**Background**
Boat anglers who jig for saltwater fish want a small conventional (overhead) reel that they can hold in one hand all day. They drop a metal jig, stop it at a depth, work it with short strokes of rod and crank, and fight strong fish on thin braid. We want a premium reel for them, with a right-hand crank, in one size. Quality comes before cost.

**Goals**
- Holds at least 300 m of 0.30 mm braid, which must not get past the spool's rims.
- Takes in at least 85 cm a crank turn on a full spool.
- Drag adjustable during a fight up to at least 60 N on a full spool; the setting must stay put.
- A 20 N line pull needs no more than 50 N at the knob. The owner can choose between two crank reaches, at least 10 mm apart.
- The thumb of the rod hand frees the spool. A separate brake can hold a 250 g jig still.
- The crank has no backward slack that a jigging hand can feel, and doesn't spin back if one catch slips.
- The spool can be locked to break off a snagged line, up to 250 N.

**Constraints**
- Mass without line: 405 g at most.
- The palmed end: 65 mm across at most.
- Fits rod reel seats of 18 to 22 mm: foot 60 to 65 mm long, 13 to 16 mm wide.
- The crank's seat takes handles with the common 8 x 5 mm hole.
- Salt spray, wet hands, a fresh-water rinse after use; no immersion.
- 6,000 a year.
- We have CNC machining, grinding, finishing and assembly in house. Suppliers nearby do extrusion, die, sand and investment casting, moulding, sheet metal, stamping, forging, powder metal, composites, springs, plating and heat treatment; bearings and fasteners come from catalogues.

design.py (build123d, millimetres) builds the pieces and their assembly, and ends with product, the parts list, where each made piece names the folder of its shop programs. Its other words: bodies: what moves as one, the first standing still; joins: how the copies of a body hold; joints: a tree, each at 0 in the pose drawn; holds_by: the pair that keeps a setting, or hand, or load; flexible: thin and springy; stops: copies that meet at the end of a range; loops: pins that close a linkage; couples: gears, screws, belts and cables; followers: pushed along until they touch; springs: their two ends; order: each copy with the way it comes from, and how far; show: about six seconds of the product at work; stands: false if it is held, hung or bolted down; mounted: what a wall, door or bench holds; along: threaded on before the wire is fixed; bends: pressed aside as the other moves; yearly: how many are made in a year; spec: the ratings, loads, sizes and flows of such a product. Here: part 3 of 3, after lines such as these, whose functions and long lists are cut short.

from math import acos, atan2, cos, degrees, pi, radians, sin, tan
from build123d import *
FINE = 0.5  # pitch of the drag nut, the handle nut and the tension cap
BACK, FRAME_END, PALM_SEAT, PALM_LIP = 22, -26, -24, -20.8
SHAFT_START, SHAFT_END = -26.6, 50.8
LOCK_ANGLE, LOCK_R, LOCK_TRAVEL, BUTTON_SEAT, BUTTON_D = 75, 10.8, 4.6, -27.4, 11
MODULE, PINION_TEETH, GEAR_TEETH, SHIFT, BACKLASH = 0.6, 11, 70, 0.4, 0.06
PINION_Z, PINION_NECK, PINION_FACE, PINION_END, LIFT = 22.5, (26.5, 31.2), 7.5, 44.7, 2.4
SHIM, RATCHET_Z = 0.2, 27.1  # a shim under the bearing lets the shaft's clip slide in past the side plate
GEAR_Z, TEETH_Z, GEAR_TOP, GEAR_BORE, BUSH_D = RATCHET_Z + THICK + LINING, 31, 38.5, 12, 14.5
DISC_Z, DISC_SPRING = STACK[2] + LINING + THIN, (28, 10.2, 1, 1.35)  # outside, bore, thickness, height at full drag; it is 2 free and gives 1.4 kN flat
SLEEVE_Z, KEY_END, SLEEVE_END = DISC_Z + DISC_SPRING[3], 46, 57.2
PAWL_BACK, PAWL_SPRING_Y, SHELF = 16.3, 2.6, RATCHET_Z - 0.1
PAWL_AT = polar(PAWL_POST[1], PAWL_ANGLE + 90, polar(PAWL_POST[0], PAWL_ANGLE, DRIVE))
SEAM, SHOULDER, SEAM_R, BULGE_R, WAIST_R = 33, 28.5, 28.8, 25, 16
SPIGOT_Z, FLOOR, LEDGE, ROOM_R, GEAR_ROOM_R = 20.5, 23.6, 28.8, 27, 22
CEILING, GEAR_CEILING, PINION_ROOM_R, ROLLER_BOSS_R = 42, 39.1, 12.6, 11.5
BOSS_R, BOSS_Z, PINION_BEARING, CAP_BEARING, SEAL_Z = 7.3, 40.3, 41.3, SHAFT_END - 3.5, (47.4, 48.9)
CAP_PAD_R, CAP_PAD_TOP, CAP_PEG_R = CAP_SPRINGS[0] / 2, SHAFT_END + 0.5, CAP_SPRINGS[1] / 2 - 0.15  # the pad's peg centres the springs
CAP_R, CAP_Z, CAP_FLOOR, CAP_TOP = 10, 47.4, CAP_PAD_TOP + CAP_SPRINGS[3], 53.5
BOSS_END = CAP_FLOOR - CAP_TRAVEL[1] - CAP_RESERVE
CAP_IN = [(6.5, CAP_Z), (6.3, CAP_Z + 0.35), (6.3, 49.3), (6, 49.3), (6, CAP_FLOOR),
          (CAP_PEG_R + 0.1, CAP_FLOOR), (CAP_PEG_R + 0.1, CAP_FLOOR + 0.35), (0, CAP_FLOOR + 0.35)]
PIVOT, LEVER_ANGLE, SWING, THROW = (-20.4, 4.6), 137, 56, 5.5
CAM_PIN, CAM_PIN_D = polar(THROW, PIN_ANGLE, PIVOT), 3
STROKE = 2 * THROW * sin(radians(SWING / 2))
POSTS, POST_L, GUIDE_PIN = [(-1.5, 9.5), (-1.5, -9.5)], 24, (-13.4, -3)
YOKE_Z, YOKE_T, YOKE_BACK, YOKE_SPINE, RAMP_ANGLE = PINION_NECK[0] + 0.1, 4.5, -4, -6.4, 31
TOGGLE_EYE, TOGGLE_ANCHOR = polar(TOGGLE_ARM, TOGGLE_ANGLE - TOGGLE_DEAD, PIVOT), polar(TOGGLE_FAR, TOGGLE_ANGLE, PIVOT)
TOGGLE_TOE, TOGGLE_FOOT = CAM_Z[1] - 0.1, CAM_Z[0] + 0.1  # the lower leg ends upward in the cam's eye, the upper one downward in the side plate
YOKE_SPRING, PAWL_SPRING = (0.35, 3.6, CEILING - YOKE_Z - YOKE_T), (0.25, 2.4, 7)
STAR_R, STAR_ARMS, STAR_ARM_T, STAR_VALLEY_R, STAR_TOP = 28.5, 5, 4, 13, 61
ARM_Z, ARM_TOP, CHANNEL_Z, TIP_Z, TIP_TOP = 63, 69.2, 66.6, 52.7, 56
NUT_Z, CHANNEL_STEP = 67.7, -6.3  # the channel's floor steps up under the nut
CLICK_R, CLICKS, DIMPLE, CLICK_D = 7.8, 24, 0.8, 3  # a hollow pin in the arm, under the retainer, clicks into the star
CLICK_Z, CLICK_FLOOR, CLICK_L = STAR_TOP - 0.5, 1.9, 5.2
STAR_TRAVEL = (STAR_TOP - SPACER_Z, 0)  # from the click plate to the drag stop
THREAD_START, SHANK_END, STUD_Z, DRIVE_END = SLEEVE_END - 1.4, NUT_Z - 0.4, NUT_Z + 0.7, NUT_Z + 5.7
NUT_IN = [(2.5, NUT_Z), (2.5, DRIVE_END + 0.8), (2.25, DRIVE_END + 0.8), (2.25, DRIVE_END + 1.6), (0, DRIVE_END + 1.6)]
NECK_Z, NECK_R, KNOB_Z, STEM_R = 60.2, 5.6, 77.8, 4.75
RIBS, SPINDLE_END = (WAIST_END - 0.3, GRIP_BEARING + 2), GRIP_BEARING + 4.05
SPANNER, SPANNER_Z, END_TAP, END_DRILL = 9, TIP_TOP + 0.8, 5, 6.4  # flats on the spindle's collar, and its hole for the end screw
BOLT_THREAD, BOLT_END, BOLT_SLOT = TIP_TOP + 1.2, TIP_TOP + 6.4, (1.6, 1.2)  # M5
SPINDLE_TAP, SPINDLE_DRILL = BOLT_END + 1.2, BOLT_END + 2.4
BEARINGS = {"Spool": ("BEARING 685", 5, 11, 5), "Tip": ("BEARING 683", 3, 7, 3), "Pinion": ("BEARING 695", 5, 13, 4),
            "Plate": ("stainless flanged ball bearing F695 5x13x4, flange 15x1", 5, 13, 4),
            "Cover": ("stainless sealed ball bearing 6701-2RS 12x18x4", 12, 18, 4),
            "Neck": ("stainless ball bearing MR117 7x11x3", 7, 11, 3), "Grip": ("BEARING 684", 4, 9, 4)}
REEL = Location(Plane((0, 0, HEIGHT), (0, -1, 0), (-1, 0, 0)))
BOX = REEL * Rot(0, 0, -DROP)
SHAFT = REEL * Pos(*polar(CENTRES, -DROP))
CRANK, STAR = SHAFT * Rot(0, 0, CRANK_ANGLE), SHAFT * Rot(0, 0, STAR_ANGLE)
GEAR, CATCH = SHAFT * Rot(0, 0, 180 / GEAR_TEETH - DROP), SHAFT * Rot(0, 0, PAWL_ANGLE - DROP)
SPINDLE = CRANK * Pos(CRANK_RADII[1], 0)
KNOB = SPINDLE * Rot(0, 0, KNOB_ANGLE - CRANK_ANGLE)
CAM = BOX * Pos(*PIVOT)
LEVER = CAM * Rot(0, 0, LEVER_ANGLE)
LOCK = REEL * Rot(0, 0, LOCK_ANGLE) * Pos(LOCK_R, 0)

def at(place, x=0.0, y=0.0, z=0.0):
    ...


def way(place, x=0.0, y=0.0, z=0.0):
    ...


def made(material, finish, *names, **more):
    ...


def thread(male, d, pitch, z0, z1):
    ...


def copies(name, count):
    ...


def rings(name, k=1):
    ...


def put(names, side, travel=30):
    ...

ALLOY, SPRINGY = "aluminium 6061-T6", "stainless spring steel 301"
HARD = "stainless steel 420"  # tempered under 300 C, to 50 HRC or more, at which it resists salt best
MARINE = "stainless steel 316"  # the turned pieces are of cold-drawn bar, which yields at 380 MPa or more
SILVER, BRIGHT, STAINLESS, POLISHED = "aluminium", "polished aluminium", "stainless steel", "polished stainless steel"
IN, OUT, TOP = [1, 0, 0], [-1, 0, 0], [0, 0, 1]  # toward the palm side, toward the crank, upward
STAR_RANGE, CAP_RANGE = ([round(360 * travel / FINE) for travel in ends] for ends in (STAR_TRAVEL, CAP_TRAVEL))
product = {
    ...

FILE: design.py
    "pieces": {
        **made(ALLOY, SILVER, "Frame", "Palm cover", "Side plate", "Gear cover"),
        **made("aluminium 7075-T6", BRIGHT, "Crank arm", "Foot"),  # their thin tips need this alloy; thick, sealed anodising keeps the salt off
        **made(ALLOY, BRIGHT, "Knob neck", "Drag star", "Clutch lever"),
        **made(ALLOY, SILVER, "Tension cap", threads=[thread(False, 12, FINE, CAP_IN[3][1], CAP_FLOOR)]),
        **made(ALLOY, "#14181e anodised", "Spool"),
        **made(MARINE, POLISHED, "Lock button"),

        **made(MARINE, STAINLESS, "Clutch cam", "Click pin", "Drag stop"),
        **made(MARINE, STAINLESS, "Cap boss", threads=[thread(True, 12, FINE, SEAL_Z[1], BOSS_END)]),
        **made(MARINE, POLISHED, "Handle nut", threads=[thread(False, 5, FINE, NUT_Z, NUT_IN[1][1])]),
        **made(MARINE, STAINLESS, "Knob spindle", threads=[thread(False, 5, 0.8, TIP_TOP, SPINDLE_TAP), thread(False, 2.5, 0.45, SPINDLE_END - END_TAP, SPINDLE_END)]),

        **made(MARINE, POLISHED, "Knob bolt", threads=[thread(True, 5, 0.8, BOLT_THREAD, BOLT_END)]),
        **made(HARD, STAINLESS, "Drive shaft", threads=[thread(True, 8, FINE, THREAD_START, SHANK_END), thread(True, 5, FINE, STUD_Z, DRIVE_END)]),
        **made(HARD, STAINLESS, "Spool shaft", "Ratchet", "Pawl", "Pinion", "Main gear"),
        **made(HARD, STAINLESS, "Clutch sleeve"),
        **made("phosphor bronze", "bronze", "Gear bush", "Thrust pad", "Cap pad"),
        **made("phosphor bronze", "bronze", "Drag nut", threads=[thread(False, 8, FINE, SLEEVE_END, STAR_TOP)]),
        **made("stainless steel 304", STAINLESS, "Yoke spring", "Pawl spring", "Click spring"),
        **made(SPRINGY, STAINLESS, "Keyed washer", "Toggle spring"),
        **made(SPRINGY, "blackened steel", "Click plate"),
        **made(SPRINGY, STAINLESS, "Lock spring", flexible=True),
        **made("phenolic laminate", "black plastic", "Friction washer", "Gear washer"),
        **made("acetal (POM)", "white plastic", "Yoke"),
        **made("acetal (POM)", "black plastic", "Lever shoe"),
        **made("PA6-GF30", "black plastic", "Slide", "Nut retainer", "Knob front", "Knob back"),
        **made("TPE", "black plastic", "Knob cap"),
        # all bearings are shielded and stainless, all pins and clips stainless, and the screws A4-80, which the standard names don't say
        **{f"{name} bearing {ring}": {"bought": size[0], "finish": STAINLESS} for name, size in BEARINGS.items() for ring in ("inner", "outer")},
        **{name: {"bought": part, "finish": STAINLESS} for name, part in {
            "Foot screw": "ISO10642 M3x6", "Palm screw": "ISO7045 M2x4", "Plate screw": "ISO4762 M2.5x10", "Cover screw": "ISO7045 M2.5x16",
            "Bulge screw": "ISO4762 M1.6x12", "Lever screw": "ISO7380 M3x6", "Lever washer": "ISO7089 M3", "Shoe screw": "ISO7045 M2x4",
            "Retainer screw": "ISO7045 M2x6", "Lock screw": "ISO7045 M2x4", "Knob screw": "ISO7045 M2.5x4", "Small clip": "DIN6799 3.2", "Shaft clip": "DIN6799 4",
            "Dowel": "ISO2338 2.5x6", "Foot dowel": "ISO2338 2.5x6", "Guide pin": "ISO2338 2.5x6", "Yoke post": "ISO2338 2.5x24", "Pawl post": "ISO2338 4x6"}.items()},
        "Cross pin": {"bought": "heavy stainless coiled spring pin ISO 8748 2x10", "finish": STAINLESS, "material": HARD},
        "Wire ring": {"bought": "stainless wire snap ring for a bore of 13, wire 0.5", "finish": STAINLESS, "material": SPRINGY, "flexible": True},
        "Shim": {"bought": "stainless shim 5x7x0.2", "finish": STAINLESS, "material": SPRINGY},

        "Cap seal": {"bought": "ORING 11x1", "material": "rubber NBR", "finish": "black rubber"},
        "Roller clutch": {"bought": "stainless drawn-cup roller clutch HF1216 12x18x16, 12.2 N m", "finish": STAINLESS, "material": HARD, "grams": 11},
        "Disc spring": {"bought": "stainless disc spring 28x10.2x1, 2 high", "finish": STAINLESS, "material": SPRINGY},
        "Cap springs": {"bought": "pair of stainless disc springs DIN 2093 A8, 8x4.2x0.4", "finish": STAINLESS, "material": SPRINGY},
    },
    "bodies": {
        "frame": ["Frame-1"],
        "spool": ["Spool-1", "Spool shaft-1", "Cross pin-1", *copies("Spool bearing inner", 2), "Tip bearing inner-1"],
        "pinion": ["Pinion-1"],
        "race": ["Pinion bearing inner-1"],
        "crank": ["Drive shaft-1", "Plate bearing inner-1", "Shim-1", "Shaft clip-1", "Ratchet-1", "Gear washer-1", *copies("Keyed washer", 2),
                  "Cover bearing inner-1", "Disc spring-1", "Drag stop-1", "Click plate-1", "Click spring-1", "Crank arm-1", "Handle nut-1",
                  "Nut retainer-1", "Retainer screw-1", "Knob spindle-1", "Knob bolt-1", "Neck bearing inner-1", "Grip bearing inner-1", "Knob screw-1"],
        "gear": ["Main gear-1", "Gear bush-1", *copies("Friction washer", 3)],
        "pressure": ["Keyed washer-3"],
        "sleeve": ["Clutch sleeve-1"],
        "star": ["Drag star-1", "Drag nut-1"],
        "click": ["Click pin-1"],
        "knob": ["Knob neck-1", "Knob front-1", "Knob back-1", "Knob cap-1", "Neck bearing outer-1", "Grip bearing outer-1"],
        "lever": ["Clutch cam-1", "Clutch lever-1", "Lever shoe-1", "Shoe screw-1", "Lever washer-1", "Lever screw-1"],
        "slide": ["Slide-1"],
        "yoke": ["Yoke-1"],
        "pawl": ["Pawl-1"],
        "cap": ["Tension cap-1"],
        "pad": ["Cap pad-1"],
        "lock": ["Lock button-1", "Small clip-1"],
    },
    "joins": [  # besides these, every screw and the knob bolt go in with thread-locking compound
        ["Spool shaft-1", "Spool-1", "press"], ["Cross pin-1", "Spool shaft-1", "press"], ["Cap boss-1", "Gear cover-1", "press"],
        ["Roller clutch-1", "Gear cover-1", "press"], ["Cover bearing outer-1", "Gear cover-1", "press"], ["Plate bearing outer-1", "Side plate-1", "press"],
        ["Spool bearing outer-1", "Palm cover-1", "press"], ["Tip bearing outer-1", "Cap boss-1", "press"],
        ["Neck bearing outer-1", "Knob neck-1", "press"], ["Grip bearing outer-1", "Knob neck-1", "press"],
        *[[pin, "Side plate-1", "press"] for pin in copies("Dowel", 2) + copies("Yoke post", 2) + ["Guide pin-1", "Pawl post-1"]],
        *[[pin, "Foot-1", "press"] for pin in copies("Foot dowel", 2)],
        ["Drag nut-1", "Drag star-1", "press"], ["Gear bush-1", "Main gear-1", "press"], ["Knob cap-1", "Knob neck-1", "press"],
        ["Knob front-1", "Knob back-1", "weld"],  # ultrasonic, at a shear joint
    ],
    "joints": [
        # The shaft runs in the housing and the gear slips on the shaft; here the gear comes first, so that the pinion can follow it.
        # The crank turns one way only: the roller clutch holds full drag, and the pawl backs it up
        {"name": "crank", "type": "hinge", "on": "frame", "moves": "gear", "at": at(SHAFT, z=GEAR_Z), "axis": IN, "holds_by": "hand"},
        {"name": "drag", "type": "hinge", "on": "gear", "moves": "crank", "at": at(SHAFT, z=GEAR_Z), "axis": IN, "holds_by": ["Friction washer-3", "Keyed washer-3"]},
        {"name": "spool", "type": "hinge", "on": "frame", "moves": "spool", "at": at(REEL), "axis": IN},
        {"name": "knob", "type": "hinge", "on": "crank", "moves": "knob", "at": at(SPINDLE, z=KNOB_Z), "axis": IN, "holds_by": "hand"},
        {"name": "star", "type": "screw", "on": "crank", "moves": "star", "at": at(SHAFT, z=STAR_TOP), "axis": IN, "pitch": FINE, "range": STAR_RANGE,
         "holds_by": ["Click pin-1", "Drag star-1"]},  # from the click plate, with no drag, to the drag stop
        {"name": "pressure", "type": "slide", "on": "crank", "moves": "pressure", "at": at(SHAFT, z=DISC_Z), "axis": OUT, "range": [0, 0.2]},
        {"name": "sleeve", "type": "slide", "on": "crank", "moves": "sleeve", "at": at(SHAFT, z=SLEEVE_END), "axis": IN, "range": list(STAR_TRAVEL)},
        {"name": "click", "type": "slide", "on": "crank", "moves": "click", "at": at(CRANK, CLICK_R, 0, ARM_Z), "axis": OUT, "range": [-0.5, 1.8]},
        {"name": "pawl", "type": "hinge", "on": "frame", "moves": "pawl", "at": at(BOX, *PAWL_AT, RATCHET_Z), "axis": OUT, "range": [-1, 15]},
        {"name": "cap", "type": "screw", "on": "frame", "moves": "cap", "at": at(REEL, z=CAP_FLOOR), "axis": IN, "pitch": FINE, "range": CAP_RANGE,
         "holds_by": ["Cap seal-1", "Tension cap-1"]},  # its working range, up to flat springs; with the star off, it screws right off too
        {"name": "pad", "type": "slide", "on": "frame", "moves": "pad", "at": at(REEL, z=SHAFT_END), "axis": OUT, "range": [0, 0.2]},
        {"name": "lock", "type": "slide", "on": "frame", "moves": "lock", "at": at(LOCK, z=PALM_SEAT), "axis": way(LOCK, 1), "range": [0, LOCK_TRAVEL],
         "holds_by": ["Lock spring-1", "Lock button-1"]},
        {"name": "lever", "type": "hinge", "on": "frame", "moves": "lever", "at": at(CAM, z=SEAM), "axis": OUT, "range": [0, SWING],
         "holds_by": ["Toggle spring-1", "Clutch cam-1"]},
        {"name": "slide", "type": "slide", "on": "frame", "moves": "slide", "at": at(BOX, *GUIDE_PIN, FLOOR), "axis": way(BOX, 1), "range": [0, STROKE]},
        {"name": "yoke", "type": "slide", "on": "frame", "moves": "yoke", "at": at(BOX, *POSTS[0], YOKE_Z), "axis": OUT, "range": [0, LIFT]},
        {"name": "pinion", "type": "hinge", "on": "yoke", "moves": "pinion", "at": at(REEL, z=TEETH_Z), "axis": IN},
        {"name": "race", "type": "hinge", "on": "frame", "moves": "race", "at": at(REEL, z=PINION_BEARING), "axis": IN},  # the pinion slides through it
    ],
    "stops": [
        *[{"joint": "lever", "at": end, "between": ["Clutch cam-1", "Gear cover-1"]} for end in (0, SWING)],
        *[{"joint": "lock", "at": end, "between": ["Lock button-1", "Palm cover-1"]} for end in (0, LOCK_TRAVEL)],
        {"joint": "star", "at": STAR_RANGE[0], "between": ["Drag star-1", "Click plate-1"]},
        {"joint": "sleeve", "at": STAR_TRAVEL[1], "between": ["Clutch sleeve-1", "Drag stop-1"]},
    ],
    "loops": [{"between": ["slide", "lever"], "type": "slot", "along": way(BOX, 0, 1), "at": at(BOX, *CAM_PIN, FLOOR + 1.5), "axis": OUT}],
    "couples": [{"follows": "pinion", "drive": "crank", "ratio": -GEAR_TEETH / PINION_TEETH, "between": ["Pinion-1", "Main gear-1"]},
                # a dog clutch, not teeth; it lets the spool go when the lever lifts the pinion
                {"follows": "spool", "drive": "pinion", "ratio": 1, "between": ["Cross pin-1", "Pinion-1"]}],
    "followers": [
        {"joint": "yoke", "between": ["Yoke-1", "Slide-1"], "toward": -1},
        {"joint": "pawl", "between": ["Pawl-1", "Ratchet-1"], "toward": -1},
        {"joint": "click", "between": ["Click pin-1", "Drag star-1"], "toward": -1},
        {"joint": "pressure", "between": ["Keyed washer-3", "Friction washer-3"], "toward": -1},
        {"joint": "pad", "between": ["Cap pad-1", "Spool shaft-1"], "toward": -1},
        {"joint": "sleeve", "between": ["Clutch sleeve-1", "Drag nut-1"], "toward": -1},
    ],
    "bends": [["Lock spring-1", "Lock button-1"]],
    "springs": [
        *[{"copy": f"Yoke spring-{k + 1}", "from": ["yoke", at(BOX, *p, YOKE_Z + YOKE_T)], "to": ["frame", at(BOX, *p, CEILING)]} for k, p in enumerate(POSTS)],
        {"copy": "Pawl spring-1", "from": ["pawl", at(CATCH, PAWL_BACK, PAWL_SPRING_Y, SHELF + 0.8)],
         "to": ["frame", at(CATCH, PAWL_BACK + PAWL_SPRING[2], PAWL_SPRING_Y, SHELF + 0.8)]},
        {"copy": "Click spring-1", "from": ["click", at(CRANK, CLICK_R, 0, CLICK_Z + CLICK_FLOOR)], "to": ["crank", at(CRANK, CLICK_R, 0, NUT_Z)]},
        {"copy": "Toggle spring-1", "from": ["lever", at(BOX, *TOGGLE_EYE, TOGGLE_TOE)], "to": ["frame", at(BOX, *TOGGLE_ANCHOR, TOGGLE_FOOT)]},
        {"copy": "Disc spring-1", "from": ["pressure", at(SHAFT, z=DISC_Z)], "to": ["sleeve", at(SHAFT, z=SLEEVE_Z)]},
        {"copy": "Cap springs-1", "from": ["pad", at(REEL, z=CAP_PAD_TOP)], "to": ["cap", at(REEL, z=CAP_FLOOR)]},
    ],
    "order": [
        {"put": ["Frame-1"]}, {"group": "foot", "steps": [{"put": ["Foot-1"]}, put(copies("Foot dowel", 2), TOP)]},
        put("@foot", [0, 0, -1]), put(copies("Foot screw", 2), TOP, 70),
        {"group": "palm", "steps": [{"put": ["Palm cover-1"]}, put("Thrust pad-1", OUT), put(rings("Spool"), OUT), put("Lock button-1", IN),
                                    put("Lock spring-1", OUT), put("Lock screw-1", OUT), put("Small clip-1", way(LOCK, 1), 8)]},
        put("@palm", IN), put(copies("Palm screw", 3), IN),
        {"group": "spool", "steps": [{"put": ["Spool-1"]}, put("Spool shaft-1", IN, 80), put(rings("Spool", 2), OUT, 40), put("Cross pin-1", way(BOX, 0, 1))]},
        put("@spool", OUT, 60),
        {"group": "gearbox", "steps": [
            {"put": ["Side plate-1"]}, put(copies("Dowel", 2) + copies("Yoke post", 2) + ["Guide pin-1", "Pawl post-1"], OUT),
            put(rings("Plate"), IN), put("Drive shaft-1", OUT), put("Shim-1", IN), put("Shaft clip-1", way(BOX, 1)),
            put("Ratchet-1", OUT, 50), put("Pawl-1", OUT), put("Pawl spring-1", OUT), put("Slide-1", OUT), put("Toggle spring-1", OUT),
            put("Clutch cam-1", OUT), {"group": "clutch", "steps": [{"put": ["Yoke-1"]}, put("Pinion-1", way(BOX, 1))]}, put("@clutch", OUT),
            put(copies("Yoke spring", 2), OUT),
            {"group": "gear", "steps": [{"put": ["Main gear-1"]}, put("Gear bush-1", IN)]},
            *[put(name, OUT, 50) for name in ("Gear washer-1", "@gear", "Friction washer-1", "Keyed washer-1", "Friction washer-2", "Keyed washer-2",
                                              "Friction washer-3", "Keyed washer-3", "Disc spring-1", "Drag stop-1", "Clutch sleeve-1")],
            {"group": "cover", "steps": [{"put": ["Gear cover-1"]}, put("Cap boss-1", IN), put(rings("Tip"), OUT), put(rings("Pinion"), IN),
                                         put("Wire ring-1", IN), put("Roller clutch-1", IN), put(rings("Cover"), OUT), put("Cap seal-1", OUT)]},
            put("@cover", OUT, 45), put(copies("Cover screw", 3) + ["Bulge screw-1"], IN)]},
        put("@gearbox", OUT, 45), put(copies("Plate screw", 4), OUT),
        {"group": "lever", "steps": [{"put": ["Clutch lever-1"]}, put("Lever shoe-1", way(LEVER, -1), 5), put("Shoe screw-1", way(LEVER, -1), 6)]},
        put("@lever", OUT), put("Lever washer-1", OUT), put("Lever screw-1", OUT),
        put("Cap pad-1", OUT), put("Cap springs-1", OUT), put("Tension cap-1", OUT),
        {"group": "star", "steps": [{"put": ["Drag star-1"]}, put("Drag nut-1", OUT)]}, put("@star", OUT),
        *[put(name, OUT) for name in ("Click plate-1", "Crank arm-1", "Handle nut-1", "Click pin-1", "Click spring-1", "Nut retainer-1", "Retainer screw-1")],
        put("Knob spindle-1", OUT), put("Knob bolt-1", IN, 10),
        {"group": "knob", "steps": [{"put": ["Knob neck-1"]}, put(rings("Neck"), IN), put(rings("Grip"), OUT),
                                    put("Knob back-1", way(KNOB, 0, -1)), put("Knob front-1", way(KNOB, 0, 1))]},
        put("@knob", OUT, 50), put("Knob screw-1", OUT), put("Knob cap-1", OUT),
    ],
    "show": [{"move": {"lever": SWING}, "seconds": 0.8}, {"move": {"lever": 0}, "seconds": 0.8}, {"move": {"star": -360}, "seconds": 0.9},
             {"move": {"crank": 720, "knob": -720}, "seconds": 4, "steady": True}],
    "stands": False,
    "mounted": ["Foot-1"],
    "spec": {"grams": 405,
             "loads": [{"on": "Spool-1", "newtons": 69, "way": [0, -1, 0]}, {"joint": "crank", "newton_metres": 10.8}, {"joint": "lever", "newtons": 50},
                       {"on": "Knob front-1", "newtons": 127, "way": way(CRANK, 0, -1), "at": at(SPINDLE, z=102)}],
             "work": [{"drive": "lever", "by": "finger", "out": "yoke", "travel": LIFT}]},
}
